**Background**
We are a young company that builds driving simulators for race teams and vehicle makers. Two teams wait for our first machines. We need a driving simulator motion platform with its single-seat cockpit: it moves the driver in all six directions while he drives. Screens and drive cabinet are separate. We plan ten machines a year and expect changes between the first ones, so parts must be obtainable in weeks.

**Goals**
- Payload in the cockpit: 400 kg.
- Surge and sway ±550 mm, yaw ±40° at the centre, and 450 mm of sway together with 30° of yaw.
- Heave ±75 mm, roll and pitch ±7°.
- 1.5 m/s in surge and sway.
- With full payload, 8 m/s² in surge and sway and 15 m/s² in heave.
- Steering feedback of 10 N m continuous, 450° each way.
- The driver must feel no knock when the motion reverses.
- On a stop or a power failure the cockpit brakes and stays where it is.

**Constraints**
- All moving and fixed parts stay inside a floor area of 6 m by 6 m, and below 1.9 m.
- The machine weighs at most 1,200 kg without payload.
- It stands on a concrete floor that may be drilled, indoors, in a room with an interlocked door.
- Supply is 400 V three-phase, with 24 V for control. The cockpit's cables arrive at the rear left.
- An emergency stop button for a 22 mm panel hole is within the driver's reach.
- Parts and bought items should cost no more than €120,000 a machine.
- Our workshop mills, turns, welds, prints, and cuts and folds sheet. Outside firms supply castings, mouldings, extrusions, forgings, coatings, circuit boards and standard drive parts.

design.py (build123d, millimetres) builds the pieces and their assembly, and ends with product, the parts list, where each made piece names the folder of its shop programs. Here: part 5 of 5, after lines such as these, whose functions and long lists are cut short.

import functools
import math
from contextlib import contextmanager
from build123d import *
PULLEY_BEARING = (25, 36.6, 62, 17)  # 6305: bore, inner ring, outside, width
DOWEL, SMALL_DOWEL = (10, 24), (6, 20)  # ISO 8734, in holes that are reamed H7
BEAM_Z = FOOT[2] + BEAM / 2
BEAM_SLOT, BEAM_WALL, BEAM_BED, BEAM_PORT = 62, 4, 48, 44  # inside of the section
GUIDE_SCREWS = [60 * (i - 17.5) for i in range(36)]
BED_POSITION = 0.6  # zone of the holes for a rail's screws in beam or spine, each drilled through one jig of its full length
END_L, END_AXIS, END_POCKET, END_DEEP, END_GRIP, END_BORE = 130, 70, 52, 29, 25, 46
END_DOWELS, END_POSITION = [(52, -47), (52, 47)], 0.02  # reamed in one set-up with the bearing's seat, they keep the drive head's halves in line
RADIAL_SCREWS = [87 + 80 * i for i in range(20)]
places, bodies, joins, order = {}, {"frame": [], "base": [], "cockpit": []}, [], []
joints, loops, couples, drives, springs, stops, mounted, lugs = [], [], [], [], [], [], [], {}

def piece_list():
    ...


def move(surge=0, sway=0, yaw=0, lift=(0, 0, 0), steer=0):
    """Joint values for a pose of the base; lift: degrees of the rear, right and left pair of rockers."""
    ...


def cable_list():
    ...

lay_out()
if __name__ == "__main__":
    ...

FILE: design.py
    product = {
        "name": "Driving simulator motion platform",
        "yearly": 10,
        "pieces": piece_list(),
        "bodies": bodies,
        "joins": joins,
        "joints": joints,
        "stops": stops,
        "loops": loops,
        "couples": couples,
        "springs": springs,
        "drives": drives,  # within 22 degrees of swing the weight springs leave a rocker's motor at most 175 N m to hold; its peak gives 400 kg of payload about 15 m/s2
        "tools": [{"on": "Tub-1", "at": [0, 0, 1100], "payload_kg": 400}],
        "tolerances": {
            "Drive block": {"features": [{"at": [0, 0, END_DEEP + PULLEY_BEARING[3] / 2], "d": PULLEY_BEARING[2], "position": END_POSITION},
                                         *({"at": [x, y, SMALL_DOWEL[1] / 4], "d": SMALL_DOWEL[0], "position": END_POSITION} for x, y in END_DOWELS)]},
            "Ground beam": {"features": [{"at": [x, 0, BEAM_BED - BEAM_Z - 5], "d": 6, "position": BED_POSITION} for x in GUIDE_SCREWS]},
            "Spine": {"features": [{"at": [r, 5, 0], "d": 8, "position": BED_POSITION} for r in RADIAL_SCREWS]},
        },
        "cables": cable_list(),
        "order": order,
        "show": [
            {"move": move(surge=600, lift=(-12, 14, 14)), "seconds": 1.2},
            {"move": move(surge=-450, lift=(16, -10, -10)), "seconds": 1.3},
            {"move": move(sway=-500, yaw=30, lift=(0, -16, 22), steer=100), "seconds": 1.4},
            {"move": move(sway=300, yaw=-35, lift=(0, 22, -16), steer=-100), "seconds": 1.6},
            {"move": move(lift=(21, 21, 21)), "seconds": 0.8},
            {"move": move(lift=(-15, -15, -15)), "seconds": 0.5},
            {"move": move(), "seconds": 0.4},
        ],
        "stands": False,
        "mounted": mounted,
        "spec": {"grams": 1000000, "volts": 400},
    }
